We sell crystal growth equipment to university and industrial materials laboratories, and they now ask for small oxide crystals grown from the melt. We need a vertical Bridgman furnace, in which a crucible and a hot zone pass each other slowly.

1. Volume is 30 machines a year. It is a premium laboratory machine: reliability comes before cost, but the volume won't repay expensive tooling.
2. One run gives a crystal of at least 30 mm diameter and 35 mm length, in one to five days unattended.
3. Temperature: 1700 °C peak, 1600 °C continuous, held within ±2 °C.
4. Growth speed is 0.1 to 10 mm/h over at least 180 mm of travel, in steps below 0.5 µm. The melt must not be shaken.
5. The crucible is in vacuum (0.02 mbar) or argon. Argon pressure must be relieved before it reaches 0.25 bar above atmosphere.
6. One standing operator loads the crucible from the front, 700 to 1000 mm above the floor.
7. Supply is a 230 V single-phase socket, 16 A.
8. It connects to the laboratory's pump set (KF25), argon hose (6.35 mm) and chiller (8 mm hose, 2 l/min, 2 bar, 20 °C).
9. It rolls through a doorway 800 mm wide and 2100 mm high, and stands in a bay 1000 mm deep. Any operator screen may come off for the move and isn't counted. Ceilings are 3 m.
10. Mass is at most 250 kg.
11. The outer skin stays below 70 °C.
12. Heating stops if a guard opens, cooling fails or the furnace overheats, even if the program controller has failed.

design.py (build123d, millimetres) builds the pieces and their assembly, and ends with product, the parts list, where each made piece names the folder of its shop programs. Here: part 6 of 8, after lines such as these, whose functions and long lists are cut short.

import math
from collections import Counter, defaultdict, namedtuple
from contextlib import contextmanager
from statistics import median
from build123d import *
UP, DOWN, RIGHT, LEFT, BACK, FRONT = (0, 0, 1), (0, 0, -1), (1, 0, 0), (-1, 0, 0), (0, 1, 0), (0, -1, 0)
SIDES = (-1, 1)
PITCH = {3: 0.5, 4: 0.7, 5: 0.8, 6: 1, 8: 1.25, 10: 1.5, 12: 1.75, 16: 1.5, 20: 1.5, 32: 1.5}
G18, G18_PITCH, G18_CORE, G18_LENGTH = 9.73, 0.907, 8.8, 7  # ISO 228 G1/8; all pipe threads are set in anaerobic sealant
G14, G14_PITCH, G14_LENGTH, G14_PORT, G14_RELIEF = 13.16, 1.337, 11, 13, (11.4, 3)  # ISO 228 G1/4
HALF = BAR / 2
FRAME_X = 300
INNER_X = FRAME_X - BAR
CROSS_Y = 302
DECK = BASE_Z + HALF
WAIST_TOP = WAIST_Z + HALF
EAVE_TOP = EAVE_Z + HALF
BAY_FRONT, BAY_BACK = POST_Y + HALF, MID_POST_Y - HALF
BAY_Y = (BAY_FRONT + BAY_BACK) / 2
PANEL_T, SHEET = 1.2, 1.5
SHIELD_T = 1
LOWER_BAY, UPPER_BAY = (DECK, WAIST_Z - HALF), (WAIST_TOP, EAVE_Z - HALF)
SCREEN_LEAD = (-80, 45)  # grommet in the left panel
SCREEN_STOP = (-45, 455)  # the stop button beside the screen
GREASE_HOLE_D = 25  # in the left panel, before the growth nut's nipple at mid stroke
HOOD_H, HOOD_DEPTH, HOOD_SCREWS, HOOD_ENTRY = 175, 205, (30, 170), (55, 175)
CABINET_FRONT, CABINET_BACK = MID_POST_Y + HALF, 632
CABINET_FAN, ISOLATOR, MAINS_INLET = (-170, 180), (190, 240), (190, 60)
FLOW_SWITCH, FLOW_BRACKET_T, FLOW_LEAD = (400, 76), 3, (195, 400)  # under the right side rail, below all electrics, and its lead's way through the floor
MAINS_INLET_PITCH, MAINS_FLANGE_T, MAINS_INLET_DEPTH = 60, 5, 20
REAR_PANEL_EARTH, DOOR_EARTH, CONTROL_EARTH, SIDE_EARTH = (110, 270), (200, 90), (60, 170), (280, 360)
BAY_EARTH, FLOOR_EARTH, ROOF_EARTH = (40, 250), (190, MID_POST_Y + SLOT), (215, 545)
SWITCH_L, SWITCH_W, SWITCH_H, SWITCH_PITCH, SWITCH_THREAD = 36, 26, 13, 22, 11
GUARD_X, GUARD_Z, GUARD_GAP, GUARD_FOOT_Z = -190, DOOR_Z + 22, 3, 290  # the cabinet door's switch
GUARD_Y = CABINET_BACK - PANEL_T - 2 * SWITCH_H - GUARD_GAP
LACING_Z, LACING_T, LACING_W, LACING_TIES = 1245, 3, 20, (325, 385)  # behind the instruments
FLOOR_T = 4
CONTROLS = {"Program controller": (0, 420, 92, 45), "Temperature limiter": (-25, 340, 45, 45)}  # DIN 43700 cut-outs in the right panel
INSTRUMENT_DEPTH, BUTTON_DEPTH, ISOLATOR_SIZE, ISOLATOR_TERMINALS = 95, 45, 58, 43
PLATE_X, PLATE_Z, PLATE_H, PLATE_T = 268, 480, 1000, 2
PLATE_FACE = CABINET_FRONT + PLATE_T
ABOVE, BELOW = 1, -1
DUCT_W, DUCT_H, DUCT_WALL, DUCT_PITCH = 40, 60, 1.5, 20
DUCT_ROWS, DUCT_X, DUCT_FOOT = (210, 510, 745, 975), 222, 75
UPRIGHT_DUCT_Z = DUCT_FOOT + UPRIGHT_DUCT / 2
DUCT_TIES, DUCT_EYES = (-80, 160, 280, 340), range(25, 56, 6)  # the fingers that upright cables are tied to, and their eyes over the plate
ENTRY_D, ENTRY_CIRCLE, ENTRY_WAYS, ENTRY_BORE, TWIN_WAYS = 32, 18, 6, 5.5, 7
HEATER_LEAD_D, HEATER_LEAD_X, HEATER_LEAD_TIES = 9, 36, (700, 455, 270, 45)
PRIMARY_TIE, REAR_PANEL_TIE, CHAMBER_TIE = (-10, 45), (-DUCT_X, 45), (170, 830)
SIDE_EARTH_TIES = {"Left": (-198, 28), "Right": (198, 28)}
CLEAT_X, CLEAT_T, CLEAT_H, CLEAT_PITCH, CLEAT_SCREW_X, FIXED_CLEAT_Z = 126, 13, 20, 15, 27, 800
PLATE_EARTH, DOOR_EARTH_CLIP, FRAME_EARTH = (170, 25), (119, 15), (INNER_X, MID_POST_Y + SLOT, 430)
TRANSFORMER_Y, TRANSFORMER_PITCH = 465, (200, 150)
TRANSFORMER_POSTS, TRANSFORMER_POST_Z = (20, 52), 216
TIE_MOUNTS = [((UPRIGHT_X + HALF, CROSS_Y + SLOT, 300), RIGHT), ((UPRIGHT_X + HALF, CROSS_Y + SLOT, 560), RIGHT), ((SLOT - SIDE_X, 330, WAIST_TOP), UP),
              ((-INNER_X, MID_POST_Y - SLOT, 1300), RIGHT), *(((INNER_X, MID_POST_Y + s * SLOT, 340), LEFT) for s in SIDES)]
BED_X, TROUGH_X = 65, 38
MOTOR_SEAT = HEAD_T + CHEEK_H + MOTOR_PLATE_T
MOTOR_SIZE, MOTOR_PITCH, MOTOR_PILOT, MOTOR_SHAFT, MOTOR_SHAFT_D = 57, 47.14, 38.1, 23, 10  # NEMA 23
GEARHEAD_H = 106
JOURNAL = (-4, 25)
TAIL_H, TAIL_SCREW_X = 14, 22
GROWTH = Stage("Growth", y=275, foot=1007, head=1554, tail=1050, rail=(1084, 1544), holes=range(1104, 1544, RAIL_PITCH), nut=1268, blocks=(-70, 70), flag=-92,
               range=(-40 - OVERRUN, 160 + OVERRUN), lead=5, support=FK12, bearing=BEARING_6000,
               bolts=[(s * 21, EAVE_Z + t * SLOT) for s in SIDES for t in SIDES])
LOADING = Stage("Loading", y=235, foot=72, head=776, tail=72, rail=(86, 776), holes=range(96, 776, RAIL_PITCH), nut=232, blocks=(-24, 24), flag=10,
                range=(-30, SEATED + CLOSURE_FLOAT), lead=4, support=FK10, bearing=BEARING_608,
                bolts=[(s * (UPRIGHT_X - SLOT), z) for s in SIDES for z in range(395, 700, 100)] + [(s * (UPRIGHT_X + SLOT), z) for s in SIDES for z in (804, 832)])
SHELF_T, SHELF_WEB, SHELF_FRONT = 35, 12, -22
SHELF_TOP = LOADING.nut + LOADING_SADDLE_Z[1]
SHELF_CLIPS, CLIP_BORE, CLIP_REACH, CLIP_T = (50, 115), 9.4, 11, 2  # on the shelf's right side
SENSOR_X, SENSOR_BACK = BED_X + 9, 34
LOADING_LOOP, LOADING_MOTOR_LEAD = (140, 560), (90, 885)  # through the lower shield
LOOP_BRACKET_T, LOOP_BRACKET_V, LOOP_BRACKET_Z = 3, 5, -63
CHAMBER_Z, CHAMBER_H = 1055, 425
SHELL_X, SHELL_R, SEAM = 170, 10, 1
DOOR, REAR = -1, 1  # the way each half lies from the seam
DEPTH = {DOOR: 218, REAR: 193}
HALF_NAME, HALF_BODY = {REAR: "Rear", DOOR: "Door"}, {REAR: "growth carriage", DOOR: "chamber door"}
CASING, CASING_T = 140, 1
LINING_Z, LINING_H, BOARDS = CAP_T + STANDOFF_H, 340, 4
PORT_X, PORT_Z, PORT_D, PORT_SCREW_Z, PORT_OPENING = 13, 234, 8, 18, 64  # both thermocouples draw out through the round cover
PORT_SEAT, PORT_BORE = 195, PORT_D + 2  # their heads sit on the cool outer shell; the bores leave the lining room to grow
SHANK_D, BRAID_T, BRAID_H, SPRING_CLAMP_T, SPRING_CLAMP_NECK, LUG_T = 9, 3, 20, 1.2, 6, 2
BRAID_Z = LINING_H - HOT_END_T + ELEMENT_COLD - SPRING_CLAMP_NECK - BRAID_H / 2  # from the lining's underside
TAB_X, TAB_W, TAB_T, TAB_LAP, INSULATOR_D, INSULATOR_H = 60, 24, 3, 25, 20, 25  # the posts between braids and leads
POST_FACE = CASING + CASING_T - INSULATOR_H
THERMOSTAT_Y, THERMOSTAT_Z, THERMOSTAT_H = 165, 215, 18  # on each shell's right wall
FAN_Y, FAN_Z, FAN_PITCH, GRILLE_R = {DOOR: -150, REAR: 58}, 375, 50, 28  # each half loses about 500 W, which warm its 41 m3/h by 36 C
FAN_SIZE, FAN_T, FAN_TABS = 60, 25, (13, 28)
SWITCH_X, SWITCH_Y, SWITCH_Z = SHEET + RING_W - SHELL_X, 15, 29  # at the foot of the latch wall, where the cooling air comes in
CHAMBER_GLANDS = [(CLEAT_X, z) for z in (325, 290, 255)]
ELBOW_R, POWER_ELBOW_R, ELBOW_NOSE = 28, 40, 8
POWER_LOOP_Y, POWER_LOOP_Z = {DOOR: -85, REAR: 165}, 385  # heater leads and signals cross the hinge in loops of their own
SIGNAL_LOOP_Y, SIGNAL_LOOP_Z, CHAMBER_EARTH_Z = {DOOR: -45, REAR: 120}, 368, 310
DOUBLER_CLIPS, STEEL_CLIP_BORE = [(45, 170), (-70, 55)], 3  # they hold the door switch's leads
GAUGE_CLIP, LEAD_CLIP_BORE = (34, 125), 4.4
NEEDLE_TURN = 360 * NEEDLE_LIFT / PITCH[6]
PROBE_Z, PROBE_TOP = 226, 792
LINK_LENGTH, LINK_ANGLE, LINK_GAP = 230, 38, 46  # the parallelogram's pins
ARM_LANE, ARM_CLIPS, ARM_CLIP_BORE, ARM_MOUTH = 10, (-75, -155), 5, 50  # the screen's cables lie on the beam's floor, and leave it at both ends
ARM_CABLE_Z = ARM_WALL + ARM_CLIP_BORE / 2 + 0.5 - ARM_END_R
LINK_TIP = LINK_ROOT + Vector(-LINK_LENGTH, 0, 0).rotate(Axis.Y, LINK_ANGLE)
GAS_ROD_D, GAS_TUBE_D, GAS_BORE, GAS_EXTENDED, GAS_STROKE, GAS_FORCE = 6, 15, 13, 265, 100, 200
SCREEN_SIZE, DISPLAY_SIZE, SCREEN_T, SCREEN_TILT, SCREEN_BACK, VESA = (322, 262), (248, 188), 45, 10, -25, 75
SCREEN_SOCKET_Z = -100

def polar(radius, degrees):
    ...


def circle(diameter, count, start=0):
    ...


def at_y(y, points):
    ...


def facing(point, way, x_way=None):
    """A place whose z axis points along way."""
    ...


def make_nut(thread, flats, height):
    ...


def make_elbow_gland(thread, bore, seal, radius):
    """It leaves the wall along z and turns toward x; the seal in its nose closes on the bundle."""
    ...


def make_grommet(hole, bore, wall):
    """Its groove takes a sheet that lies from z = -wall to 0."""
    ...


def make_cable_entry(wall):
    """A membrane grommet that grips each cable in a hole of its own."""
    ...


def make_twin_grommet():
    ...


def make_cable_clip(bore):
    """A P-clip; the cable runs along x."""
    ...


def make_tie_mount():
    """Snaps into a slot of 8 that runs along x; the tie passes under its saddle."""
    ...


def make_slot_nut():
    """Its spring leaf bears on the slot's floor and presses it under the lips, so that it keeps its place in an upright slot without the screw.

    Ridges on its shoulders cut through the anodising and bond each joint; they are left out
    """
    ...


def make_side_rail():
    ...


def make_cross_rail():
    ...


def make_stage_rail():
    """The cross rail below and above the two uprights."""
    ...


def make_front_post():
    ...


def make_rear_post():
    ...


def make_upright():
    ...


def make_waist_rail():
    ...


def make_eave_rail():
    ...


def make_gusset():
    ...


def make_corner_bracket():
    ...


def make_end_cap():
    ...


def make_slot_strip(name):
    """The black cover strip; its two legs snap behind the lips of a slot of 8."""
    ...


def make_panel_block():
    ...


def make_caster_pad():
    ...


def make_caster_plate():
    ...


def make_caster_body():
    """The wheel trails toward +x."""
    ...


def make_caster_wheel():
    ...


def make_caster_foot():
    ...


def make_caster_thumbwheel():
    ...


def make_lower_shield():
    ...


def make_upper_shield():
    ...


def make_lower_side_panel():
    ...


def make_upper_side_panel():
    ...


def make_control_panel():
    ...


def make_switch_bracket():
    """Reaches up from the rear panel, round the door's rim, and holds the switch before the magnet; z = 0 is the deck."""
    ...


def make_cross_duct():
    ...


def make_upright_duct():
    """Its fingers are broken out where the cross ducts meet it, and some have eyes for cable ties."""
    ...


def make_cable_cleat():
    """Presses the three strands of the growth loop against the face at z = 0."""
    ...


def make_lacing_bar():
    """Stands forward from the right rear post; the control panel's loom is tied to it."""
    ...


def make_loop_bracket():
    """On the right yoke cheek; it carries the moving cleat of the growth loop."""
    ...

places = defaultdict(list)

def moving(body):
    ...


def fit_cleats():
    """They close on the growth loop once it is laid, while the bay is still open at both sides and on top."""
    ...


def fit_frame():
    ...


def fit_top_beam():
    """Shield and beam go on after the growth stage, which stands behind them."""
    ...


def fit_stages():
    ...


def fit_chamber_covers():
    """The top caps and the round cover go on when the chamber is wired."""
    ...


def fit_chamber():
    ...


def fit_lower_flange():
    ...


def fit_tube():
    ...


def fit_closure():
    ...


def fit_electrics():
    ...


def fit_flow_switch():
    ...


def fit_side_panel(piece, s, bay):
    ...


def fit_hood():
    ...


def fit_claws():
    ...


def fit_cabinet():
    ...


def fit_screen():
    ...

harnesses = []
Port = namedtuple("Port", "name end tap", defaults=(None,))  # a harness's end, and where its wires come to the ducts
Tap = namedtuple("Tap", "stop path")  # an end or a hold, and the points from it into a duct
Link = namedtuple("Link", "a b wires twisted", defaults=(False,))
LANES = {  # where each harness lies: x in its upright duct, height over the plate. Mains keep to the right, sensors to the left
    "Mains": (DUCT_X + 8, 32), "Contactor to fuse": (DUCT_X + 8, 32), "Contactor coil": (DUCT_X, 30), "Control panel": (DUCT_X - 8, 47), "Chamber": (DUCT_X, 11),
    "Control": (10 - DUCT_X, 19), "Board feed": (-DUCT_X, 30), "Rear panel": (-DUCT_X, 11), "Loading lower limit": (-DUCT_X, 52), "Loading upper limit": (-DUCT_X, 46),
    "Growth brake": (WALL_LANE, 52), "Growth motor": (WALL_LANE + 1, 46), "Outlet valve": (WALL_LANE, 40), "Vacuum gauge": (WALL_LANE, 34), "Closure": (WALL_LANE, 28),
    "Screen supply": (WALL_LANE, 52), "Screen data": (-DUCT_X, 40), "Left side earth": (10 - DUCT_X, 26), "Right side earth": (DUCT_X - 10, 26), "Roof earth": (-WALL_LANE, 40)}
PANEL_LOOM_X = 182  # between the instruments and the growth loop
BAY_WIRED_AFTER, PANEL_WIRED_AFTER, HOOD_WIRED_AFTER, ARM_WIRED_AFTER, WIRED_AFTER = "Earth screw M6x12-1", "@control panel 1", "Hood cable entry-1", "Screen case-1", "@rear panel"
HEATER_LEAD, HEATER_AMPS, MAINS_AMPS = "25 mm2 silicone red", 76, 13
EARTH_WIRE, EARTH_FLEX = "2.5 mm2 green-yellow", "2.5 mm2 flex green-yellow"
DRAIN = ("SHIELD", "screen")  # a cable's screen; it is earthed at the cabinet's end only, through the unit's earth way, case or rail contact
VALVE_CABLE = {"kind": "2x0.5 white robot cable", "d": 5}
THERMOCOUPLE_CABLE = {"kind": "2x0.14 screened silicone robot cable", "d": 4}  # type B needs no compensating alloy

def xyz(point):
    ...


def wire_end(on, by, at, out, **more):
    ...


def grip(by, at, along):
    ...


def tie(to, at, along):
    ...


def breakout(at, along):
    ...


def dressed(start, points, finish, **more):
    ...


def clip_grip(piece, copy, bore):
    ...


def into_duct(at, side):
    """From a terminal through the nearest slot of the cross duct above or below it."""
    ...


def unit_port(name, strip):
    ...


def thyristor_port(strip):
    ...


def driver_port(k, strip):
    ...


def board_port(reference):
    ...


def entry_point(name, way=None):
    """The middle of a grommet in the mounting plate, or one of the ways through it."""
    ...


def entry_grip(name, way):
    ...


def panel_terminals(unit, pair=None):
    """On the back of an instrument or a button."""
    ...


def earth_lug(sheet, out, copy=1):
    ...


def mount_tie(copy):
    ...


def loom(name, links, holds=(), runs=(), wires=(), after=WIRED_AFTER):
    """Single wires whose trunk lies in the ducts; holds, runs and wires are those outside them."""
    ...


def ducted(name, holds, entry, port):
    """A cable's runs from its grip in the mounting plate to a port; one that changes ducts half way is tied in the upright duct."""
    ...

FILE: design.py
def pin_to_pin(wires, a="a", b="b"):
    return [[net, f"{a}.{k}", f"{b}.{k}", *rest] for k, (net, *rest) in enumerate(wires, 1)]


def cores(*conductors):
    return [[net, str(k), str(k), *rest] for k, (net, *rest) in enumerate(conductors, 1)]


def drop(name, a, points, b, wires):
    """Single wires that leave the lowest rail downward."""
    harnesses.append({"name": name, "after": WIRED_AFTER, "ends": {"a": a.end, "b": b}, "runs": [dressed("a", points, "b")], "wires": pin_to_pin(wires)})


def field_cable(name, cable, conductors, device, way, entry, port, after):
    """A device's own cable comes by way of lengths, points and holds to its grip in the mounting plate, and goes on through the ducts."""
    holds = {f"hold {k}": stop for k, stop in enumerate((s for s in way if isinstance(s, dict)), 1)}
    names = iter(holds)
    via = [next(names) if isinstance(stop, dict) else stop if isinstance(stop, int) else xyz(stop) for stop in way]
    holds["entry"] = entry
    harnesses.append({"name": name, "after": after, "ends": {"device": device, port.name: port.end}, "holds": holds, "runs": [["device", *via, "entry"], *ducted(name, holds, "entry", port)],
                      "cables": [{**cable, "from": "device", "to": port.name, "cores": cores(*conductors)}]})


def mains_pair(suffix, mm2=2.5, amps=MAINS_AMPS):
    return [(f"L{suffix}", f"{mm2} mm2 brown", amps), (f"N{suffix}", f"{mm2} mm2 blue", amps)]


def supply_pair(mm2, amps, plus="+24V"):
    return [(plus, f"{mm2} mm2 red", amps), ("GND", f"{mm2} mm2 black", amps)]


def signals(*nets, amps=0.02):
    return [(net, f"0.5 mm2 {colour}", amps) for net, colour in zip(nets, ("white", "grey", "violet", "orange", "pink"))]


def thermocouple_pair(name):
    return (f"{name}+", "grey", 0.001), (f"{name}-", "white", 0.001), DRAIN


def wire_mains():
    earth, y = [("PE", EARTH_WIRE)], PLATE_FACE + 30
    switch = Vector(ISOLATOR[0], CABINET_BACK + PANEL_T - ISOLATOR_TERMINALS, DECK + ISOLATOR[1])
    line, load = (wire_end("Isolator-1", "ferrule", switch + (0, 0, s * ISOLATOR_SIZE / 2), (0, 0, s), row=RIGHT, pitch=14) for s in SIDES)
    inlet = Vector(MAINS_INLET[0], CABINET_BACK + PANEL_T - MAINS_INLET_DEPTH, DECK + MAINS_INLET[1])
    fork = inlet + (0, -38, 50)
    harnesses.append({
        "name": "Mains inlet", "after": WIRED_AFTER,
        "ends": {"inlet": wire_end("Mains inlet-1", "ferrule", inlet, FRONT, row=RIGHT, pitch=12), "switch": line, "bar": unit_port("Earth bar", "inlet").end},
        "holds": {"fork": breakout(fork, UP)},
        "runs": [dressed("inlet", [(fork.X, fork.Y, inlet.Z)], "fork"), dressed("fork", [], "switch"), dressed("fork", [fork + (0, 0, 25), (145, 575, 330), (145, 575, 440), (110, y, 490)], "bar")],
        "wires": [["L", "inlet.1", "switch.1", "2.5 mm2 brown", MAINS_AMPS + 1], ["N", "inlet.3", "switch.2", "2.5 mm2 blue", MAINS_AMPS + 1], ["PE", "inlet.2", "bar.1", EARTH_WIRE]]})
    drop("Mains feed", unit_port("Mains distributor", "feed"), [(40, y, 510), (40, switch.Y, 490), (switch.X, switch.Y, 490)], load, mains_pair(1, amps=MAINS_AMPS + 1))
    terminals, bridge = Vector(-5, TRANSFORMER_Y + 15, DECK + FLOOR_T + TRANSFORMER_POST_Z), Vector(PRIMARY_TIE[0], PLATE_FACE + 4, PLATE_Z + PRIMARY_TIE[1])
    over_rail = Vector(bridge.X, y, bridge.Z + 45)
    primary = Port("primary", wire_end("Transformer-1", "ferrule", terminals, BACK, row=RIGHT, pitch=10), Tap("bridge", [bridge, bridge + (0, 0, 18), over_rail, *into_duct(over_rail, ABOVE)]))
    loom("Mains", [
        Link(unit_port("Mains distributor", "heating"), unit_port("Main breaker", "top"), mains_pair(1)),
        Link(unit_port("Main breaker", "bottom"), unit_port("Contactor", "bottom"), mains_pair(2)),
        Link(unit_port("Fuse holder", "bottom"), thyristor_port("line"), mains_pair(4)),
        Link(thyristor_port("load"), primary, mains_pair(5)),
        Link(unit_port("Mains distributor", "control"), unit_port("Control breaker", "top"), mains_pair(1, amps=1)),
        Link(unit_port("Control breaker", "bottom"), unit_port("Power supply", "line"), mains_pair(6, 1.5, 1)),
        Link(unit_port("Earth bar", "supply"), unit_port("Power supply", "earth"), earth),
        Link(unit_port("Earth bar", "thyristor"), thyristor_port("earth"), earth),
    ], {"bridge": tie("Mounting plate-1", bridge, UP)}, [dressed("primary", [terminals + (0, 45, 0), terminals + (0, 45, 50), bridge - (0, 0, 45)], "bridge")])
    loom("Contactor to fuse", [Link(unit_port("Contactor", "top"), unit_port("Fuse holder", "top"), mains_pair(3))])
    drop("Plate earth", unit_port("Earth bar", "plate"), [(PLATE_EARTH[0], y, 550), (PLATE_EARTH[0], PLATE_FACE + 3, 528)], earth_lug("Mounting plate", UP), earth)
    core = terminals + (15, 0, 0)
    drop("Transformer earth", unit_port("Earth bar", "transformer"), [(70, y, core.Z + 50), (70, core.Y + 45, core.Z), core + (0, 45, 0)], wire_end("Transformer-1", "ferrule", core, BACK), earth)
    mount = mount_tie(6)
    over, under = ((*mount["at"][:2], z) for z in (core.Z + 5, DECK + FLOOR_T + 3))
    harnesses.append({"name": "Floor earth", "after": WIRED_AFTER, "ends": {"a": unit_port("Earth bar", "floor").end, "b": earth_lug("Cabinet floor", RIGHT)}, "holds": {"mount": mount},
                      "runs": [dressed("a", [(80, y, over[2]), over], "mount"), dressed("mount", [under], "b")], "wires": pin_to_pin(earth)})
    drop("Frame earth", unit_port("Earth bar", "frame"), [(150, y, 470), (INNER_X - 4, FRAME_EARTH[1], 470)], wire_end("Earth screw M6x12-1", "ring M6", FRAME_EARTH, UP, row=LEFT), earth)
    drop("Rear panel earth", unit_port("Earth bar", "rear"), [(90, y, 468), (REAR_PANEL_EARTH[0], CABINET_BACK - 3, 468)], earth_lug("Rear panel", UP), earth)
    clip = clip_grip("Lead clip", 1, LEAD_CLIP_BORE)
    harnesses.append({"name": "Cabinet door earth", "after": WIRED_AFTER, "ends": {"a": unit_port("Earth bar", "door").end, "b": earth_lug("Cabinet door", DOWN)}, "holds": {"clip": clip},
                      "runs": [dressed("a", [], "clip"), ["clip", 360, [135, 510, 450], [170, 560, 470], [205, 600, 505], "b"]], "wires": pin_to_pin([("PE", EARTH_FLEX)])})


def wire_side_earths():
    """From each cabinet side, and with slack from each lower side panel, to a tie on the mounting plate, and on into the foot of an upright duct."""
    for copy, (s, (side, (x, z))) in enumerate(zip(SIDES, SIDE_EARTH_TIES.items()), 1):
        name, lug, bridge = f"{side} side earth", earth_lug(f"{side} cabinet side", DOWN), Vector(x, PLATE_FACE + 3, PLATE_Z + z)
        knee, foot = Vector(lug["at"]) - (0, 3, 38), Vector(LANES[name][0], PLATE_FACE + LANES[name][1], PLATE_Z + DUCT_FOOT)
        tap = Tap("bridge", [bridge, bridge + (0, 0, 12), foot])
        loom(name, [Link(Port("stud", lug, tap), unit_port("Earth bar", f"{side.lower()} side"), [("PE", EARTH_WIRE)]),
                    Link(Port("bay stud", earth_lug("Lower side panel", DOWN, copy), tap), unit_port("Earth bar", f"{side.lower()} bay"), [("PE", EARTH_FLEX)])],
             {"bridge": tie("Mounting plate-1", bridge, UP)},
             [dressed("stud", [knee, knee - (0, 100, 0), (bridge.X, bridge.Y, knee.Z)], "bridge"), ["bay stud", 330, [s * 260, 360, 345], [s * 200, 400, 360], [x, 460, 440], "bridge"]])


def wire_roof_earth():
    """Up the right duct and out of its top, with slack to lift the roof."""
    bar, (x, rise) = unit_port("Earth bar", "roof"), LANES["Roof earth"]
    corner, finger = bar.tap.path[-1], Vector(x, PLATE_FACE + rise, PLATE_Z + UPRIGHT_DUCT_Z + DUCT_TIES[-1])
    harnesses.append({"name": "Roof earth", "after": WIRED_AFTER, "ends": {"a": bar.end, "b": earth_lug("Roof", LEFT)}, "holds": {"finger": tie("Upright duct-2", finger, UP)},
                      "runs": [dressed("a", [*bar.tap.path[1:], (finger.X, finger.Y, corner.Z)], "finger", **{"in": "Upright duct-2"}),
                               ["finger", 350, [DUCT_X, finger.Y, 1480], [160, 525, 1500], [160, ROOF_EARTH[1], 1545], "b"]], "wires": pin_to_pin([("PE", EARTH_FLEX)])})


def logic_port(strip):
    return unit_port("Logic controller", strip)


def feed_port(strip):
    return unit_port("Control distributor", strip)


def wire_controls():
    loom("Control", [
        Link(unit_port("Power supply", "output"), feed_port("feed"), supply_pair(1.5, 8.5)),
        Link(feed_port("logic"), logic_port("supply"), supply_pair(0.75, 0.5)),
        Link(feed_port("module"), unit_port("Analogue module", "supply"), supply_pair(0.75, 0.2)),
        Link(logic_port("board"), board_port("J13"), signals("INLET_ON", "OUTLET_ON", "BRAKE_OFF", "DRIVES_READY", "HEAT_READY")),
        *[Link(board_port(f"J{k + 1}"), driver_port(k, "supply"), supply_pair(1.5, 2, "DRIVES")) for k in (1, 2)],
        *[Link(logic_port(stage), driver_port(k, "steps"), signals(f"STEP{k}+", f"STEP{k}-", f"DIR{k}+", f"DIR{k}-"), twisted=True) for k, stage in enumerate(("growth", "loading"), 1)]])
    loom("Board feed", [Link(feed_port("board"), board_port("J1"), supply_pair(1.5, 5.9))])
    bus, bar = feed_port("0 V"), unit_port("Earth bar", "0 V").end  # IEC 60204-1, 9.4.3: an earth fault in the stop chain blows the board's fuse
    start, finish = Vector(bus.end["at"]), Vector(bar["at"])
    drop("Control earth", bus, [start - (0, 0, 30), start + (0, 25, -30), finish + (0, 25, -30), finish - (0, 0, 30)], bar, [("GND>PE", EARTH_WIRE)])
    loom("Contactor coil", [Link(board_port("J9"), unit_port("Contactor", "coil"), supply_pair(0.5, 0.2, "HEAT"))])


def wire_control_panel():
    """The instruments' wires gather behind them, are tied to the lacing bar with the buttons', and pass the plate as one bundle."""
    x, (first, last), grommet = INNER_X - LACING_T - 5, LACING_TIES, entry_point("panel") - (0, 0, 5)
    holds = {"controller": breakout((PANEL_LOOM_X, BAY_Y, 1345), UP), "limiter": breakout((PANEL_LOOM_X, BAY_Y, 1268), UP), "buttons": breakout((x, (first + last) / 2 + 8, LACING_Z), BACK),
             "first tie": tie("Lacing bar-1", (x, first, LACING_Z), BACK), "last tie": tie("Lacing bar-1", (x, last, LACING_Z), BACK)}
    runs = [dressed("controller", [], "limiter", cover="ties"), dressed("limiter", [(PANEL_LOOM_X, BAY_Y, LACING_Z), (x, BAY_Y, LACING_Z)], "first tie", cover="ties"),
            dressed("first tie", [], "buttons"), dressed("buttons", [], "last tie")]
    tap = Tap("last tie", [Vector(x, last, LACING_Z), Vector(x, last + 20, LACING_Z), grommet + (0, -30, 2), grommet + (0, DUCT_H / 2, 0)])

    def port(unit, fork, pair=None):
        name, end, (lane, y, z) = f"{fork} {pair}" if pair else unit.lower(), panel_terminals(unit, pair), holds[fork]["at"]
        _, own_y, own_z = end["at"]
        runs.append(dressed(name, [(lane, own_y, own_z), (lane, y, z + 10) if pair else (lane, y - 12, z)], fork, cover="twisted"))
        return Port(name, end, tap)

    stud_y, stud_z = BAY_Y + CONTROL_EARTH[0], WAIST_TOP + CONTROL_EARTH[1]
    runs.append(dressed("stud", [(FRAME_X - 5, stud_y, stud_z + 35), (x, stud_y - 20, stud_z + 60), (x, stud_y - 20, LACING_Z)], "buttons"))
    supplies = {fork: port(unit, fork, "supply") for unit, fork in zip(CONTROLS, ("controller", "limiter"))}
    earths = [["PE", f"{supply.name}.3", f"earth bar {fork}.1", "0.75 mm2 green-yellow"] for fork, supply in supplies.items()]
    limit, cabinet, board = port("Temperature limiter", "limiter", "contact"), unit_port("Cabinet thermostat", "contact"), board_port("J7")
    chain = [["LIMITER_OK", f"{limit.name}.2", f"{cabinet.name}.1", "0.5 mm2 grey", 0.3], ["LIMIT_OK", f"{cabinet.name}.2", f"{board.name}.2", "0.5 mm2 grey", 0.3]]
    loom("Control panel", [
        *[Link(supply, feed_port(fork), supply_pair(0.5, 0.2)) for fork, supply in supplies.items()],
        *[Link(supply, unit_port("Earth bar", fork), []) for fork, supply in supplies.items()],
        Link(port("Program controller", "controller", "output"), thyristor_port("control"), signals("DEMAND+", "DEMAND-"), twisted=True),
        Link(port("Program controller", "controller", "bus"), logic_port("bus"), signals("RS485_A", "RS485_B"), twisted=True),
        Link(limit, board, signals("CHAMBER_OK", amps=0.3)),
        Link(limit, cabinet, []),
        Link(cabinet, board, []),
        Link(port("Start button", "buttons"), board_port("J5"), signals("STOP_OK", "START", "HEAT", "GND", amps=0.3)),
        Link(port("Stop button", "buttons"), board_port("J4"), signals("CONTROL", "STOP_LINK", amps=0.3)),
        Link(Port("stud", earth_lug("Control panel", UP), tap), unit_port("Earth bar", "panel"), [("PE", EARTH_WIRE)]),
    ], holds, runs, earths + chain, PANEL_WIRED_AFTER)


def wire_rear_panel():
    fan = Vector(CABINET_FAN[0] + 45, CABINET_BACK - 18, DECK + CABINET_FAN[1] + 60)
    switch, fork, bridge = Vector(GUARD_X, GUARD_Y, GUARD_Z), Vector(GUARD_X, GUARD_Y - 50, GUARD_Z), Vector(REAR_PANEL_TIE[0], PLATE_FACE + 2, PLATE_Z + REAR_PANEL_TIE[1])
    holds = {"panel": breakout(fork, BACK), "bridge": tie("Mounting plate-1", bridge, UP)}
    runs = [dressed("fan", [fan + (0, 0, 30), fork + (0, 18, 0)], "panel", cover="twisted"), dressed("door switch", [], "panel"),
            dressed("panel", [fork - (0, 20, 0), (bridge.X, bridge.Y, fork.Z)], "bridge")]
    tap = Tap("bridge", [bridge, bridge + (0, 0, 12), Vector(bridge.X, bridge.Y, PLATE_Z + DUCT_FOOT)])
    loom("Rear panel", [Link(Port("fan", wire_end("Cabinet fan-1", "lead", fan, UP), tap), board_port("J14"), supply_pair(0.25, 0.17, "CONTROL")),
                        Link(Port("door switch", wire_end("Door switch-2", "lead", switch, FRONT), tap), board_port("J8"), signals("FLOW_OK", "HEAT", amps=0.3))], holds, runs)


def wire_guards():
    """The flow switch's lead comes up through the floor; the stop button beside the screen has slack to take its panel off."""
    y, z = FLOW_SWITCH
    field_cable("Flow switch", {"kind": "2x0.5 cable"}, [("LIMIT_OK", "brown", 0.3), ("FLOW_OK", "blue", 0.3)], wire_end("Flow switch-1", "lead", (FRAME_X + FLOW_BRACKET_T - 5, y, z), LEFT),
                [155, grip("Floor grommet-1", (*FLOW_LEAD, DECK + FLOOR_T / 2), UP), 195, mount_tie(5), 455], entry_grip("loading", 3), board_port("J16"), BAY_WIRED_AFTER)
    button = wire_end("Stop button-2", "ferrule", (BUTTON_DEPTH - FRAME_X, BAY_Y + SCREEN_STOP[0], WAIST_TOP + SCREEN_STOP[1]), RIGHT, row=BACK, pitch=5)
    field_cable("Screen stop", {"kind": "2x0.5 cable"}, [("STOP_LINK", "brown", 0.3), ("STOP_OK", "blue", 0.3)], button,
                [330, (-190, 300, 1420), (-215, 400, 1380), mount_tie(4), 380], entry_grip("screen", 2), board_port("J15"), HOOD_WIRED_AFTER)


def heater_lead(k):
    """Holds and runs of a lead from its post on the transformer, up the mounting plate and through the growth loop to its gland."""
    x, lane, r = HEATER_LEAD_X + (0.5 - k) * HEATER_LEAD_D, CLEAT_X + (k - 1) * CLEAT_PITCH, HEATER_LEAD_D / 2
    post = Vector(TRANSFORMER_POSTS[1 - k], TRANSFORMER_Y - 15, DECK + FLOOR_T + TRANSFORMER_POST_Z)
    ties = {f"tie {n}": tie("Mounting plate-1", (x, CABINET_FRONT - r, PLATE_Z + z), UP) for n, z in enumerate(sorted(HEATER_LEAD_TIES), 1)}
    crown, names = PLATE_Z + FIXED_CLEAT_Z + 45 + 12 * k, list(ties)
    holds, loop = growth_loop(k)
    runs = [dressed("post", [post + (0, -r, 40), (x, CABINET_FRONT - r, PLATE_Z - 10)], names[0]), *(dressed(a, [], b) for a, b in zip(names, names[1:])),
            dressed(names[-1], at_y(CABINET_FRONT - r, [(x, crown), (lane, crown)]), "fixed"), loop]
    return wire_end("Transformer-1", "ring M8", post, UP, row=FRONT, fitted_in_place=True), {**ties, **holds}, runs


def growth_loop(k):
    """Strand k hangs in a U from the fixed cleat to the moving one, and arches on to its gland."""
    x, r = CLEAT_X + (k - 1) * CLEAT_PITCH, HEATER_LEAD_D / 2
    near, far, low = GROWTH.y + LOOP_BRACKET_V + r, CABINET_FRONT - r, GROWTH.nut + LOOP_BRACKET_Z
    cleats = {"moving": ("Cable cleat-1", (x, near, low)), "fixed": ("Cable cleat-2", (x, far, PLATE_Z + FIXED_CLEAT_Z))}
    holds = {name: {**grip(cleat, at, UP), "after": cleat} for name, (cleat, at) in cleats.items()}
    holds["gland"] = grip(f"Cable gland-{k + 1}", in_chamber(CHAMBER_GLANDS[k][0], DEPTH[REAR] + 10, CHAMBER_GLANDS[k][1]), BACK)
    return holds, ["fixed", 440, [x, far - 10, low - 70], [x, (near + far) / 2, low - 140], [x, near + 10, low - 70], "moving", (220, 185, 155)[k], "gland"]


def in_chamber(x, y, z):
    return xyz((x, y, CHAMBER_Z + z))


def door_loop(size, ys, z, radius, fork_x, length):
    """Holds and runs from a fork in the rear half, out of its elbow, down in a U past the hinge, to a fork in the door."""
    holds, runs, x = {}, [], SHELL_X + radius
    for k, (half, name) in enumerate(HALF_NAME.items(), 1):
        name = name.lower()
        holds[name] = breakout(in_chamber(fork_x, ys[half], z), RIGHT)
        holds[f"{name} elbow"] = grip(f"Elbow gland {size}-{k}", in_chamber(x, ys[half], z - radius - ELBOW_NOSE / 2), UP)
        runs.append([name, math.ceil(SHELL_X - fork_x + radius * math.pi / 2 + ELBOW_NOSE / 2), in_chamber(SHELL_X, ys[half], z), f"{name} elbow"])
    bight = [in_chamber(x, ys[REAR] - 10, z - length / 3), in_chamber(x, sum(ys.values()) / 2, z - length / 2 + 20), in_chamber(x, ys[DOOR] + 10, z - length / 3)]
    return holds, [*runs, {"via": ["rear elbow", length, *bight, "door elbow"], "cover": "braid"}]


def wire_heater():
    """The heating current runs through the rear pair of elements, over the door loop, through the door's pair and back."""
    z, y, turn = LINING_Z + BRAID_Z, POST_FACE - BRAID_T - HEATER_LEAD_D / 2, TAB_X + 40
    feed_z, return_z = (z for _, z in CHAMBER_GLANDS[:2])
    rear, door, front = POWER_LOOP_Y[REAR], POWER_LOOP_Y[DOOR], -CASING - 30

    def lug(side, half):
        """A tubular lug 25-5 on the eye of a strap."""
        return wire_end(f"Element strap-{1 + (side == half) + 2 * (half == DOOR)}", "ring M5", in_chamber(side * TAB_X, half * (POST_FACE - BRAID_T), z), (side, 0, 0),
                        row=(0, -half, 0), mm2=25, fitted_in_place=True)

    def inside(start, points, finish):
        return dressed(start, [in_chamber(*p) for p in points], finish)

    post, holds, runs = heater_lead(0)
    runs.append(inside("gland", [(CLEAT_X, 154, feed_z), (-turn, 154, feed_z), (-turn, 154, z), (-turn, y, z)], "first strap"))
    harnesses.append({"name": "Heater feed", "after": BAY_WIRED_AFTER, "ends": {"post": post, "first strap": lug(-1, REAR)}, "holds": holds, "runs": runs,
                      "wires": [["HEATER_IN", "post.1", "first strap.1", HEATER_LEAD, HEATER_AMPS]]})
    post, holds, runs = heater_lead(1)
    elbows, loop = door_loop("M32", POWER_LOOP_Y, POWER_LOOP_Z, POWER_ELBOW_R, 128, 600)
    runs += [*loop, inside("gland", [(CLEAT_X, 154, return_z), (50, rear + 3, return_z), (50, rear, POWER_LOOP_Z)], "rear"),
             inside("rear", [(turn, rear, POWER_LOOP_Z), (turn, y, z)], "rear strap"), inside("door", [(turn + 10, door, POWER_LOOP_Z), (turn - 10, -y, z)], "door strap"),
             inside("door", [(turn, door, POWER_LOOP_Z), (turn, front, POWER_LOOP_Z), (-turn, front, POWER_LOOP_Z), (-turn, -y, z)], "last strap")]
    harnesses.append({"name": "Heater return", "after": BAY_WIRED_AFTER, "holds": {**holds, **elbows}, "runs": runs,
                      "ends": {"post": post, "rear strap": lug(1, REAR), "door strap": lug(1, DOOR), "last strap": lug(-1, DOOR)},
                      "wires": [["HEATER_MID", "rear strap.1", "door strap.1", HEATER_LEAD, HEATER_AMPS], ["HEATER_OUT", "last strap.1", "post.1", HEATER_LEAD, HEATER_AMPS]]})

def wire_chamber():
    """Thermocouples, earth and fans; the door switch and both thermostats lie in series."""
    holds, loop = growth_loop(2)
    elbows, runs = door_loop("M20", SIGNAL_LOOP_Y, SIGNAL_LOOP_Z, ELBOW_R, 120, 420)
    board, bar, grommet = board_port("J6"), unit_port("Earth bar", "chamber"), entry_point("panel") + (0, 0, 7)
    fork = Vector(LANES["Chamber"][0], PLATE_FACE + LANES["Chamber"][1], board.tap.path[-1].Z + 30)
    bridge, gland_z = Vector(CHAMBER_TIE[0], CABINET_FRONT - 3.5, PLATE_Z + CHAMBER_TIE[1]), CHAMBER_GLANDS[2][1]
    ends = {"board": board.end, "bar": bar.end, "controller": panel_terminals("Program controller", "sensor"), "limiter": panel_terminals("Temperature limiter", "sensor"),
            "switch": wire_end("Door switch-1", "lead", in_chamber(SWITCH_X - SWITCH_H / 2, SWITCH_Y + SWITCH_W / 2, SWITCH_Z), BACK)}
    for k, (side, name, length) in enumerate(((1, "controller", 150), (-1, "limiter", 170)), 1):
        ends[name]["after"] = PANEL_WIRED_AFTER
        ends[f"{name} couple"] = wire_end(f"Chamber thermocouple-{k}", "screw", in_chamber(side * PORT_X, -PORT_SEAT - 11, PORT_Z + 12), UP, row=RIGHT, pitch=4)
        runs.append(["front", length, in_chamber(side * PORT_X + 10, -200, 310), f"{name} couple"])
    holds.update(elbows, bay=breakout((CLEAT_X + CLEAT_PITCH, CABINET_FRONT - 12, PLATE_Z + FIXED_CLEAT_Z + 50), UP), duct=breakout(fork, UP), bridge=tie("Mounting plate-1", bridge, UP),
                 gap=breakout(in_chamber(80, 160, gland_z), RIGHT), front=breakout(in_chamber(70, -182, 340), (2, 1, 1)))
    holds.update({"upper clip": clip_grip("Steel clip", 1, STEEL_CLIP_BORE), "lower clip": clip_grip("Steel clip", 2, STEEL_CLIP_BORE)})
    for k, (half, name, fan_fork, gap_fork) in enumerate(((REAR, "rear", "rear", "gap"), (DOOR, "door", "front", "front")), 1):
        fan = Vector(in_chamber(SHELL_X - SHEET - FAN_T, FAN_Y[half] + half * FAN_TABS[0], FAN_Z + half * FAN_TABS[1]))
        tabs, aside = Vector(in_chamber(SHELL_X - SHEET - THERMOSTAT_H, half * THERMOSTAT_Y, THERMOSTAT_Z)), SIGNAL_LOOP_Y[half] - half * 18
        ends.update({f"{name} fan": wire_end(f"Chamber fan-{k}", "spade 2.8", fan, LEFT, row=BACK, pitch=6, fitted_in_place=True), f"{name} stud": earth_lug(f"{HALF_NAME[half]} shell", UP),
                     f"{name} thermostat": wire_end(f"Shell thermostat-{k}", "spade 2.8", tabs, LEFT, row=BACK, pitch=8, fitted_in_place=True)})
        over_casing = [in_chamber(CASING - 5, aside, SIGNAL_LOOP_Z - 4), in_chamber(CASING + 15, aside, SIGNAL_LOOP_Z - 8), in_chamber(SHELL_X - 5, SIGNAL_LOOP_Y[half], CHAMBER_EARTH_Z + 28)]
        runs += [dressed(fan_fork, [fan - (34, 0, 0)], f"{name} fan"), dressed(gap_fork, [tabs - (40, 0, 0)], f"{name} thermostat", cover="sleeve"), dressed(name, over_casing, f"{name} stud")]
    lead, upper, lower = Vector(ends["switch"]["at"]), Vector(holds["upper clip"]["at"]), Vector(holds["lower clip"]["at"])
    runs += [
        {"via": loop, "cover": "braid"}, ["gland", 78, in_chamber(CLEAT_X - 3, 172, gland_z), "gap"],
        {"via": ["gap", 305, in_chamber(10, 172, 290), in_chamber(0, 168, 345), in_chamber(25, 130, SIGNAL_LOOP_Z), "rear"], "cover": "sleeve"},
        {"via": ["door", 170, in_chamber(90, -80, SIGNAL_LOOP_Z), in_chamber(92, -140, SIGNAL_LOOP_Z - 3), "front"], "cover": "sleeve"},
        dressed("gap", [in_chamber(60, 160, gland_z), upper + (0, 0, 25)], "upper clip", cover="sleeve"), dressed("upper clip", [upper - (0, 0, 20), lower + (0, 0, 20)], "lower clip", cover="sleeve"),
        dressed("lower clip", [(lower.X, lower.Y, lead.Z), (lead.X, lower.Y, lead.Z)], "switch", cover="sleeve"),
        ["fixed", 51, "bay", 175, "controller"], ["bay", 222, [165, 410, 1362], [178, 330, 1328], "limiter"],
        dressed("bay", [(CLEAT_X + CLEAT_PITCH, CABINET_FRONT - 12, 1362), (bridge.X, bridge.Y, 1362)], "bridge", cover="sleeve"),
        dressed("bridge", [bridge - (0, 0, 25), grommet + (0, -25, 25), grommet - (0, 25, 0), (grommet.X, fork.Y + 8, grommet.Z), (fork.X, fork.Y, grommet.Z)], "duct", cover="sleeve"),
        dressed("duct", [fork - (0, 0, 30), *board.tap.path[:0:-1]], "board", **{"in": "Cross duct-2"}),
        dressed("duct", [(fork.X, fork.Y, bar.tap.path[-1].Z), bar.tap.path[-1]], "bar", **{"in": "Upright duct-2"})]
    fans = [[net, f"board.{3 + 2 * k + n}", f"{name} fan.{n + 1}", f"0.5 mm2 PTFE {colour}", 0.3] for k, name in enumerate(("rear", "door")) for n, (net, colour) in enumerate((("CONTROL", "red"), ("GND", "black")))]
    chain = [[net, a, b, f"0.25 mm2 PTFE {colour}", 0.3] for net, a, b, colour in (
        ("HOLD", "board.1", "switch.1", "white"), ("DOOR_OK", "switch.2", "rear thermostat.1", "violet"),
        ("REAR_COOL", "rear thermostat.2", "door thermostat.1", "orange"), ("CHAMBER_OK", "door thermostat.2", "board.2", "grey"))]
    harnesses.append({
        "name": "Chamber", "after": BAY_WIRED_AFTER, "ends": ends, "holds": holds, "runs": runs,
        "wires": [["PE", "bar.1", "rear stud.1", "2.5 mm2 silicone green-yellow"], ["PE", "rear stud.1", "door stud.1", "2.5 mm2 silicone green-yellow"], *chain, *fans],
        "cables": [{**THERMOCOUPLE_CABLE, "from": f"{name} couple", "to": name, "cores": cores(*thermocouple_pair(net))} for name, net in (("controller", "CONTROL_TC"), ("limiter", "LIMIT_TC"))]})


def wire_drives():
    motor, motor_cable = Vector(0, GROWTH.y + MOTOR_SIZE / 2, GROWTH.head + MOTOR_SEAT + GEARHEAD_H), {"kind": "4x0.5 screened cable", "d": 6.2}
    phases = {k: [(f"M{k}_{phase}", colour, 3) for phase, colour in (("A+", "black"), ("A-", "green"), ("B+", "red"), ("B-", "blue"))] + [DRAIN] for k in (1, 2)}
    tracks = [(f"ENCODER_{net}", colour, 0.05) for net, colour in (("5V", "red"), ("0V", "black"), ("A+", "green"), ("A-", "yellow"), ("B+", "grey"), ("B-", "pink"))] + [DRAIN]
    for name, cable, conductors, offset, length, way, port in (
            ("Growth motor", motor_cable, phases[1], (12, 0, 30), 115, 5, driver_port(1, "motor")),
            ("Growth encoder", {"kind": "6x0.14 screened cable"}, tracks, (6, 0, 94), 165, 4, logic_port("encoder")),
            ("Growth brake", {"kind": "2x0.5 cable"}, [("BRAKE", "brown", 0.3), ("GND", "blue", 0.3)], (20, 0, 78), 155, 0, board_port("J12"))):
        field_cable(name, cable, conductors, wire_end("Growth motor-1", "lead", motor + offset, BACK), [length, hood_grip(way), 352], entry_grip("hood", way), port, HOOD_WIRED_AFTER)
    field_cable("Loading motor", motor_cable, phases[2], wire_end("Loading motor-1", "lead", (MOTOR_SIZE / 2, LOADING.y - 10, LOADING_MOTOR_LEAD[1]), RIGHT),
                [88, grip("Lead grommet-1", at_y(CROSS_Y - HALF, [LOADING_MOTOR_LEAD])[0], BACK), 300], entry_grip("loading", 1), driver_port(2, "motor"), BAY_WIRED_AFTER)
    for k, (name, way, entry) in enumerate((("Loading lower limit", [115, mount_tie(1), 270, mount_tie(2), 225], entry_grip("loading", 4)), ("Loading upper limit", [210], entry_grip("loading", 2)),
                                            ("Growth lower limit", [195], entry_grip("growth", 5)), ("Growth upper limit", [205], entry_grip("growth", 1))), 1):
        sensor = wire_end(f"Limit sensor-{k}", "lead", places["Limit sensor"][k - 1].position + (SENSOR_X - BED_X, SENSOR_BACK, 0), BACK)
        field_cable(name, {"kind": "3x0.25 cable"}, [("+24V", "brown", 0.02), (f"LIMIT{k}", "black", 0.01), ("GND", "blue", 0.02)], sensor, way, entry, logic_port(f"limit {k}"), BAY_WIRED_AFTER)


def hood_grip(way):
    dx, dy = circle(ENTRY_CIRCLE, ENTRY_WAYS)[way]
    return grip("Hood cable entry-1", (HOOD_ENTRY[0] + dx, BAY_FRONT + HOOD_ENTRY[1] + dy, EAVE_TOP + HOOD_H - PANEL_T / 2), UP)


def valve_plug(k, at, out):
    """The cable's way out of a solenoid's plug, in the coil's own frame."""
    frame = places["Solenoid valve coil"][k - 1]
    return wire_end(f"Solenoid valve coil-{k}", "lead", (frame * Pos(at)).position, Plane(frame * facing(at, out)).z_dir)


def wire_top_stack():
    field_cable("Outlet valve", VALVE_CABLE, [("OUTLET", "brown", 0.35), ("GND", "blue", 0.35)], valve_plug(1, (15, -51, -48), (2, -1, 1)),
                [445, (-95, 130, 1832), (-42, 290, 1825), (5, 360, 1790), hood_grip(3), 345], entry_grip("hood", 3), board_port("J11"), HOOD_WIRED_AFTER)
    pressure = [("+24V", "brown", 0.1), ("GND", "white", 0.1), ("PRESSURE+", "green", 0.001), ("PRESSURE-", "yellow", 0.001), DRAIN]
    field_cable("Vacuum gauge", {"kind": "4x0.14 screened cable"}, pressure, wire_end("Gauge plug-1", "lead", places["Gauge plug"][0].position + (0, 7, 118), BACK),
                [365, (28, 50, 1990), (35, 60, 1840), clip_grip("Lead clip", 2, LEAD_CLIP_BORE), 285, (52, 300, 1765), hood_grip(1), 330], entry_grip("hood", 1), unit_port("Analogue module", "gauge"), HOOD_WIRED_AFTER)


def wire_closure():
    x, z = BED_X + CLIP_BORE / 2 + 1, SHELF_TOP - SHELF_T / 2
    rising, falling = (y + CLIP_REACH for y in SHELF_CLIPS)
    elbow = Vector(LOADING_LOOP[0], CROSS_Y - HALF - SHIELD_T, LOADING_LOOP[1])
    holds = {"shelf": breakout((x, rising, z - 20), UP), "rising": grip("Cable clip-1", (x, rising, z), UP), "falling": grip("Cable clip-2", (x, falling, z), UP),
             "elbow": grip("Elbow gland M16-1", elbow - (0, ELBOW_R, ELBOW_R + ELBOW_NOSE / 2), UP), "bay": breakout(elbow + (-25, 100, 55), (-1, 2, 2)),
             "valve entry": entry_grip("loading", 5), "couple entry": entry_grip("loading", 0)}
    runs = [["valve", 235, [55, -25, 235], [60, 40, 222], "shelf"], ["couple", 120, [55, 25, 232], "shelf"], ["shelf", 20, "rising", 115, [x, (rising + falling) / 2, z + 38], "falling"],
            {"via": ["falling", 520, [80, 140, 225], [105, 185, 185], [135, 235, 260], "elbow"], "cover": "braid"}, ["elbow", 172, xyz(elbow), xyz(elbow + (0, 30, 0)), "bay"],
            ["bay", 140, "valve entry"], ["bay", 140, "couple entry"]]
    board, module = board_port("J10"), unit_port("Analogue module", "crucible")
    harnesses.append({
        "name": "Closure", "after": HOOD_WIRED_AFTER, "holds": holds, "runs": runs + ducted("Closure", holds, "valve entry", board) + ducted("Closure", holds, "couple entry", module),
        "ends": {"valve": valve_plug(2, (0, -66, -36), (0, -1, -1.5)), "couple": wire_end("Crucible thermocouple-1", "screw", (12, 0, PROBE_Z + 17), RIGHT, row=BACK, pitch=4),
                 board.name: board.end, module.name: module.end},
        "cables": [{**VALVE_CABLE, "from": "valve", "to": board.name, "cores": cores(("INLET", "brown", 0.35), ("GND", "blue", 0.35))},
                   {**THERMOCOUPLE_CABLE, "from": "couple", "to": module.name, "cores": cores(*thermocouple_pair("CRUCIBLE_TC"))}]})


def wire_screen():
    """Supply and data run side by side under the forearm and through the beam, with a loop at each joint."""
    screen, forearm, beam = (Plane(places[piece][0]) for piece in ("Screen case", "Forearm", "Arm beam"))
    grommet, mount = Vector(-FRAME_X, BAY_Y + SCREEN_LEAD[0], WAIST_TOP + SCREEN_LEAD[1]), Vector(TIE_MOUNTS[2][0]) + (0, 0, 8.4)
    data = [(f"SCREEN_{net}", colour, 0.02) for net, colour in (("TX+", "white"), ("TX-", "brown"), ("RX+", "green"), ("RX-", "yellow"))] + [DRAIN]
    for s, name, cable, conductors, port in ((-1, "Screen supply", {"kind": "2x0.5 robot cable", "d": 4.8}, [("+24V", "red", 1.3), ("GND", "black", 1.3)], feed_port("screen")),
                                             (1, "Screen data", {"kind": "4x0.25 screened robot cable", "d": 4.8}, data, logic_port("screen"))):
        lane = s * 2.4
        low, high = (grip("Arm beam-1", beam.from_local_coords((x, s * ARM_LANE, ARM_CABLE_Z)), beam.x_dir) for x in ARM_CLIPS)
        socket = wire_end("Screen case-1", f"pluggable 3.81 {len(conductors)}", screen.from_local_coords((s * 55, SCREEN_BACK - 12, SCREEN_SOCKET_Z)), -screen.z_dir, row=RIGHT)
        way = [265 + 15 * s, screen.from_local_coords((s * 45, 0, -150)), tie("Forearm-1", forearm.from_local_coords((115, lane, 12.6)), forearm.x_dir),
               305, LINK_TIP + (20, lane - 70, 45), LINK_TIP + (5, lane - 45, -5), beam.from_local_coords((10 - LINK_LENGTH, lane - 10, -20)), high, ARM_CLIPS[0] - ARM_CLIPS[1], low,
               240, beam.from_local_coords((-20, s * ARM_LANE, -20)), grommet + (-70, lane - 10, 5), grip("Grommet-1", grommet + (0, s * TWIN_WAYS / 2, 0), RIGHT),
               148, tie("Tie mount-3", mount - (lane, 0, 0), BACK), 225 - 5 * s]
        field_cable(name, cable, conductors, socket, way, entry_grip("screen", 3 * (s > 0)), port, ARM_WIRED_AFTER)


# ---------------------------------------------------------------- Product

def made(name, material, finish, **more):
    return {name: {"folder": name.lower().replace(" ", "_"), "material": material, "finish": finish, **more}}


def bought(name, what, finish=None, grams=None, **more):
    return {name: {key: value for key, value in {"bought": what, "finish": finish, "grams": grams, **more}.items() if value is not None}}


def threads(size, points, way, length, male=False):
    pitch = {**PITCH, G18: G18_PITCH, G14: G14_PITCH}[size]
    return [{"male": male, "d": size, "pitch": pitch, "from": list(Vector(p)), "to": list(Vector(p) + Vector(way) * length)} for p in points]


def needle_joint(name, on, at, axis, copy):
    return {**hinge(f"{name} valve", on, f"{name} stem", at, axis), "type": "screw", "pitch": PITCH[6], "range": [0, NEEDLE_TURN],
            "holds_by": [f"Needle valve body-{copy}", f"Needle valve stem-{copy}"]}


def water_flow(diameter, angles, z):
    inlet, outlet = ([*polar(diameter / 2 + 15, angle), z] for angle in angles)
    return {"of": "water", "bar": WATER_BAR, "in": inlet, "out": outlet, "bore": 3}


def hinge(name, on, moves, at, axis, **more):
    return {"name": name, "type": "hinge", "on": on, "moves": moves, "at": list(Vector(at)), "axis": list(Vector(axis)), **more}


def lock_thread(stage):
    start = stage.head - stage.tail - TAIL_H + JOURNAL[1] - 2
    return {"male": True, "d": stage.support.journal, "pitch": 1, "from": [0, 0, start], "to": [0, 0, start + 12]}


PROFILE, ALUMINIUM, STAINLESS, STEEL, SHEET_STEEL, HARD = "aluminium 6063-T6", "aluminium 6061-T6", "stainless steel 304", "mild steel S235", "steel DC01", "bearing steel 100Cr6"
STRONG_STEEL = "structural steel S355"
GROWTH_FORCE, SLIP_TORQUE, LOADING_FORCE, WATER_BAR, GAS_BAR = 1000, 1, 600, 2, 0.2
ALUMINA, FIBRE = "ceramic Al2O3", "ceramic fibre board"  # alumina fibre: grade 1800 for hot faces, collars and plugs, grade 1600 for the backup boards
INSULATING_BRICK = "refractory brick ceramic"  # porous bubble alumina for 1800 C
ANODISED, BRIGHT, PALE, BEIGE, BLUE = "aluminium", "stainless steel", "#d6e6f8 paint", "#b3aca0 paint", "#2b8be0 paint"
WHITE, BLACK, GREY = "white ceramic", "black plastic", "light grey plastic"
CASTER = "levelling caster, wheel 50, plate 73, 250 kg"
LOCK = "quarter-turn cam lock 22 for a square key, with detent and clamp ring"
HINGE = "butt hinge 50 x 50, stainless"
LATCH = "over-centre draw latch with keeper, stainless"
ISOLATING_SWITCH = "panel isolator 2-pole 32 A 230 V, clamp collar"
GROWTH_GUIDE = "linear guide size 15, rail 460, two blocks"
LOADING_GUIDE = "linear guide size 15, rail 690, two short blocks"
BALL_SCREW = "ball screw 16 x 5 with flanged nut, ends machined"
LEAD_SCREW = "lead screw Tr16 x 4 with flanged bronze nut, ends machined"
SUPPORT = "screw support bearing unit FK12, paired angular contact"
LOADING_SUPPORT = "screw support bearing unit FK10, paired angular contact"
COUPLING = "jaw coupling 25 x 30 with clamp hubs, bores 8 and 10, 5 N m"
SLIP_COUPLING = f"jaw coupling with friction torque limiter 36, clamp hubs, bores 10, light springs for 0.5 to 2.5 N m, set to {SLIP_TORQUE} N m"
GEAR_MOTOR = "stepper motor NEMA 23, 24 V 3 A 1.2 N m, with spring brake, encoder and 100:1 planetary gearbox"
STEPPER = "stepper motor NEMA 23, 24 V 3 A 1.8 N m"
CLAW = "ISO-K double claw clamp M10, for 63 to 250"
VACUUM_GAUGE = "capacitance and Pirani vacuum gauge KF16, 24 V, with display and plug"
SOLENOID = "solenoid valve 2/2 G1/4, 24 V 8 W, FKM"
NEEDLE = "needle valve G1/4 to 6.35 barb, packed stem"
DIAL = "compound pressure gauge 60, -1 to 1.5 bar, G1/8"
MONITOR_ARM = f"wall monitor arm with gas spring {GAS_FORCE} N and friction torque hinges, VESA 75"
TOUCHSCREEN = "12.1 inch touchscreen computer 24 V 30 W"

if __name__ == "__main__":
    fit_frame()
    fit_stages()
    fit_top_beam()
    fit_lower_flange()
    fit_chamber()
    fit_flow_switch()
    fit_electrics()
    fit_cleats()
    fit_side_panel("Control panel", 1, UPPER_BAY)
    fit_chamber_covers()
    fit_tube()
    with moving("loading carriage"):
        fit_closure()
    fit_hood()
    fit_side_panel("Upper side panel", -1, UPPER_BAY)
    fit_screen()
    fit_cabinet()
    for side in SIDES:
        fit_side_panel("Lower side panel", side, LOWER_BAY)
    fit_claws()
    wire_mains()
    wire_side_earths()
    wire_roof_earth()
    wire_controls()
    wire_control_panel()
    wire_rear_panel()
    wire_guards()
    wire_heater()
    wire_chamber()
    wire_drives()
    wire_top_stack()
    wire_closure()
    wire_screen()

    def copies(name, piece):
        return [where * piece for where in places[name]]

    assembly = Compound(children=[
        *copies("Side rail", make_side_rail()),  # Side rail
        *copies("Cross rail", make_cross_rail()),  # Cross rail
        *copies("Stage rail", make_stage_rail()),  # Stage rail
        *copies("Front post", make_front_post()),  # Front post
        *copies("Rear post", make_rear_post()),  # Rear post
        *copies("Upright", make_upright()),  # Upright
        *copies("Waist rail", make_waist_rail()),  # Waist rail
        *copies("Eave rail", make_eave_rail()),  # Eave rail
        *copies("Gusset", make_gusset()),  # Gusset
        *copies("Corner bracket", make_corner_bracket()),  # Corner bracket
        *copies("End cap", make_end_cap()),  # End cap
        *copies("Slot nut", make_slot_nut()),  # Slot nut
        *copies("Post face strip", make_slot_strip("Post face strip")),  # Post face strip
        *copies("Post side strip", make_slot_strip("Post side strip")),  # Post side strip
        *copies("Post lower strip", make_slot_strip("Post lower strip")),  # Post lower strip
        *copies("Post upper strip", make_slot_strip("Post upper strip")),  # Post upper strip
        *copies("Rear post strip", make_slot_strip("Rear post strip")),  # Rear post strip
        *copies("Toe strip", make_slot_strip("Toe strip")),  # Toe strip
        *copies("Side rail strip", make_slot_strip("Side rail strip")),  # Side rail strip
        *copies("Waist strip", make_slot_strip("Waist strip")),  # Waist strip
        *copies("Eave strip", make_slot_strip("Eave strip")),  # Eave strip
        *copies("Beam strip", make_slot_strip("Beam strip")),  # Beam strip
        *copies("Front rail strip", make_slot_strip("Front rail strip")),  # Front rail strip
        *copies("Stage rail strip", make_slot_strip("Stage rail strip")),  # Stage rail strip
        *copies("Caster pad", make_caster_pad()),  # Caster pad
        *copies("Caster plate", make_caster_plate()),  # Caster plate
        *copies("Caster body", make_caster_body()),  # Caster body
        *copies("Caster wheel", make_caster_wheel()),  # Caster wheel
        *copies("Caster foot", make_caster_foot()),  # Caster foot
        *copies("Caster thumbwheel", make_caster_thumbwheel()),  # Caster thumbwheel
        *copies("Lower shield", make_lower_shield()),  # Lower shield
        *copies("Upper shield", make_upper_shield()),  # Upper shield
        *copies("Lower side panel", make_lower_side_panel()),  # Lower side panel
        *copies("Upper side panel", make_upper_side_panel()),  # Upper side panel
        *copies("Control panel", make_control_panel()),  # Control panel
        *copies("Panel block", make_panel_block()),  # Panel block
        *copies("Grommet", make_twin_grommet()),  # Grommet
        *copies("Lead grommet", make_grommet(10, ENTRY_BORE, SHIELD_T)),  # Lead grommet
        *copies("Floor grommet", make_grommet(10, ENTRY_BORE, FLOOR_T)),  # Floor grommet
        *copies("Blanking plug", make_grommet(GREASE_HOLE_D, 0, PANEL_T)),  # Blanking plug
        *copies("Plate grommet", make_grommet(ENTRY_D, 26, PLATE_T)),  # Plate grommet
        *copies("Plate cable entry", make_cable_entry(PLATE_T)),  # Plate cable entry
        *copies("Hood cable entry", make_cable_entry(PANEL_T)),  # Hood cable entry
        *copies("Elbow gland M16", make_elbow_gland(16, 10, 9, ELBOW_R)),  # Elbow gland M16
        *copies("Elbow gland M20", make_elbow_gland(20, 14, 10, ELBOW_R)),  # Elbow gland M20
        *copies("Elbow gland M32", make_elbow_gland(32, 26, 18, POWER_ELBOW_R)),  # Elbow gland M32
        *copies("Gland nut M20", make_nut(20, 24, 5)),  # Gland nut M20
        *copies("Gland nut M32", make_nut(32, 36, 5)),  # Gland nut M32
        *copies("Cable clip", make_cable_clip(CLIP_BORE)),  # Cable clip
        *copies("Lead clip", make_cable_clip(LEAD_CLIP_BORE)),  # Lead clip
        *copies("Tie mount", make_tie_mount()),  # Tie mount
        *copies("Cable cleat", make_cable_cleat()),  # Cable cleat
        *copies("Loop bracket", make_loop_bracket()),  # Loop bracket
        *copies("Cross duct", make_cross_duct()),  # Cross duct
        *copies("Upright duct", make_upright_duct()),  # Upright duct
        *copies("Steel clip", make_cable_clip(STEEL_CLIP_BORE)),  # Steel clip
        *copies("Lacing bar", make_lacing_bar()),  # Lacing bar
        *copies("Switch bracket", make_switch_bracket()),  # Switch bracket
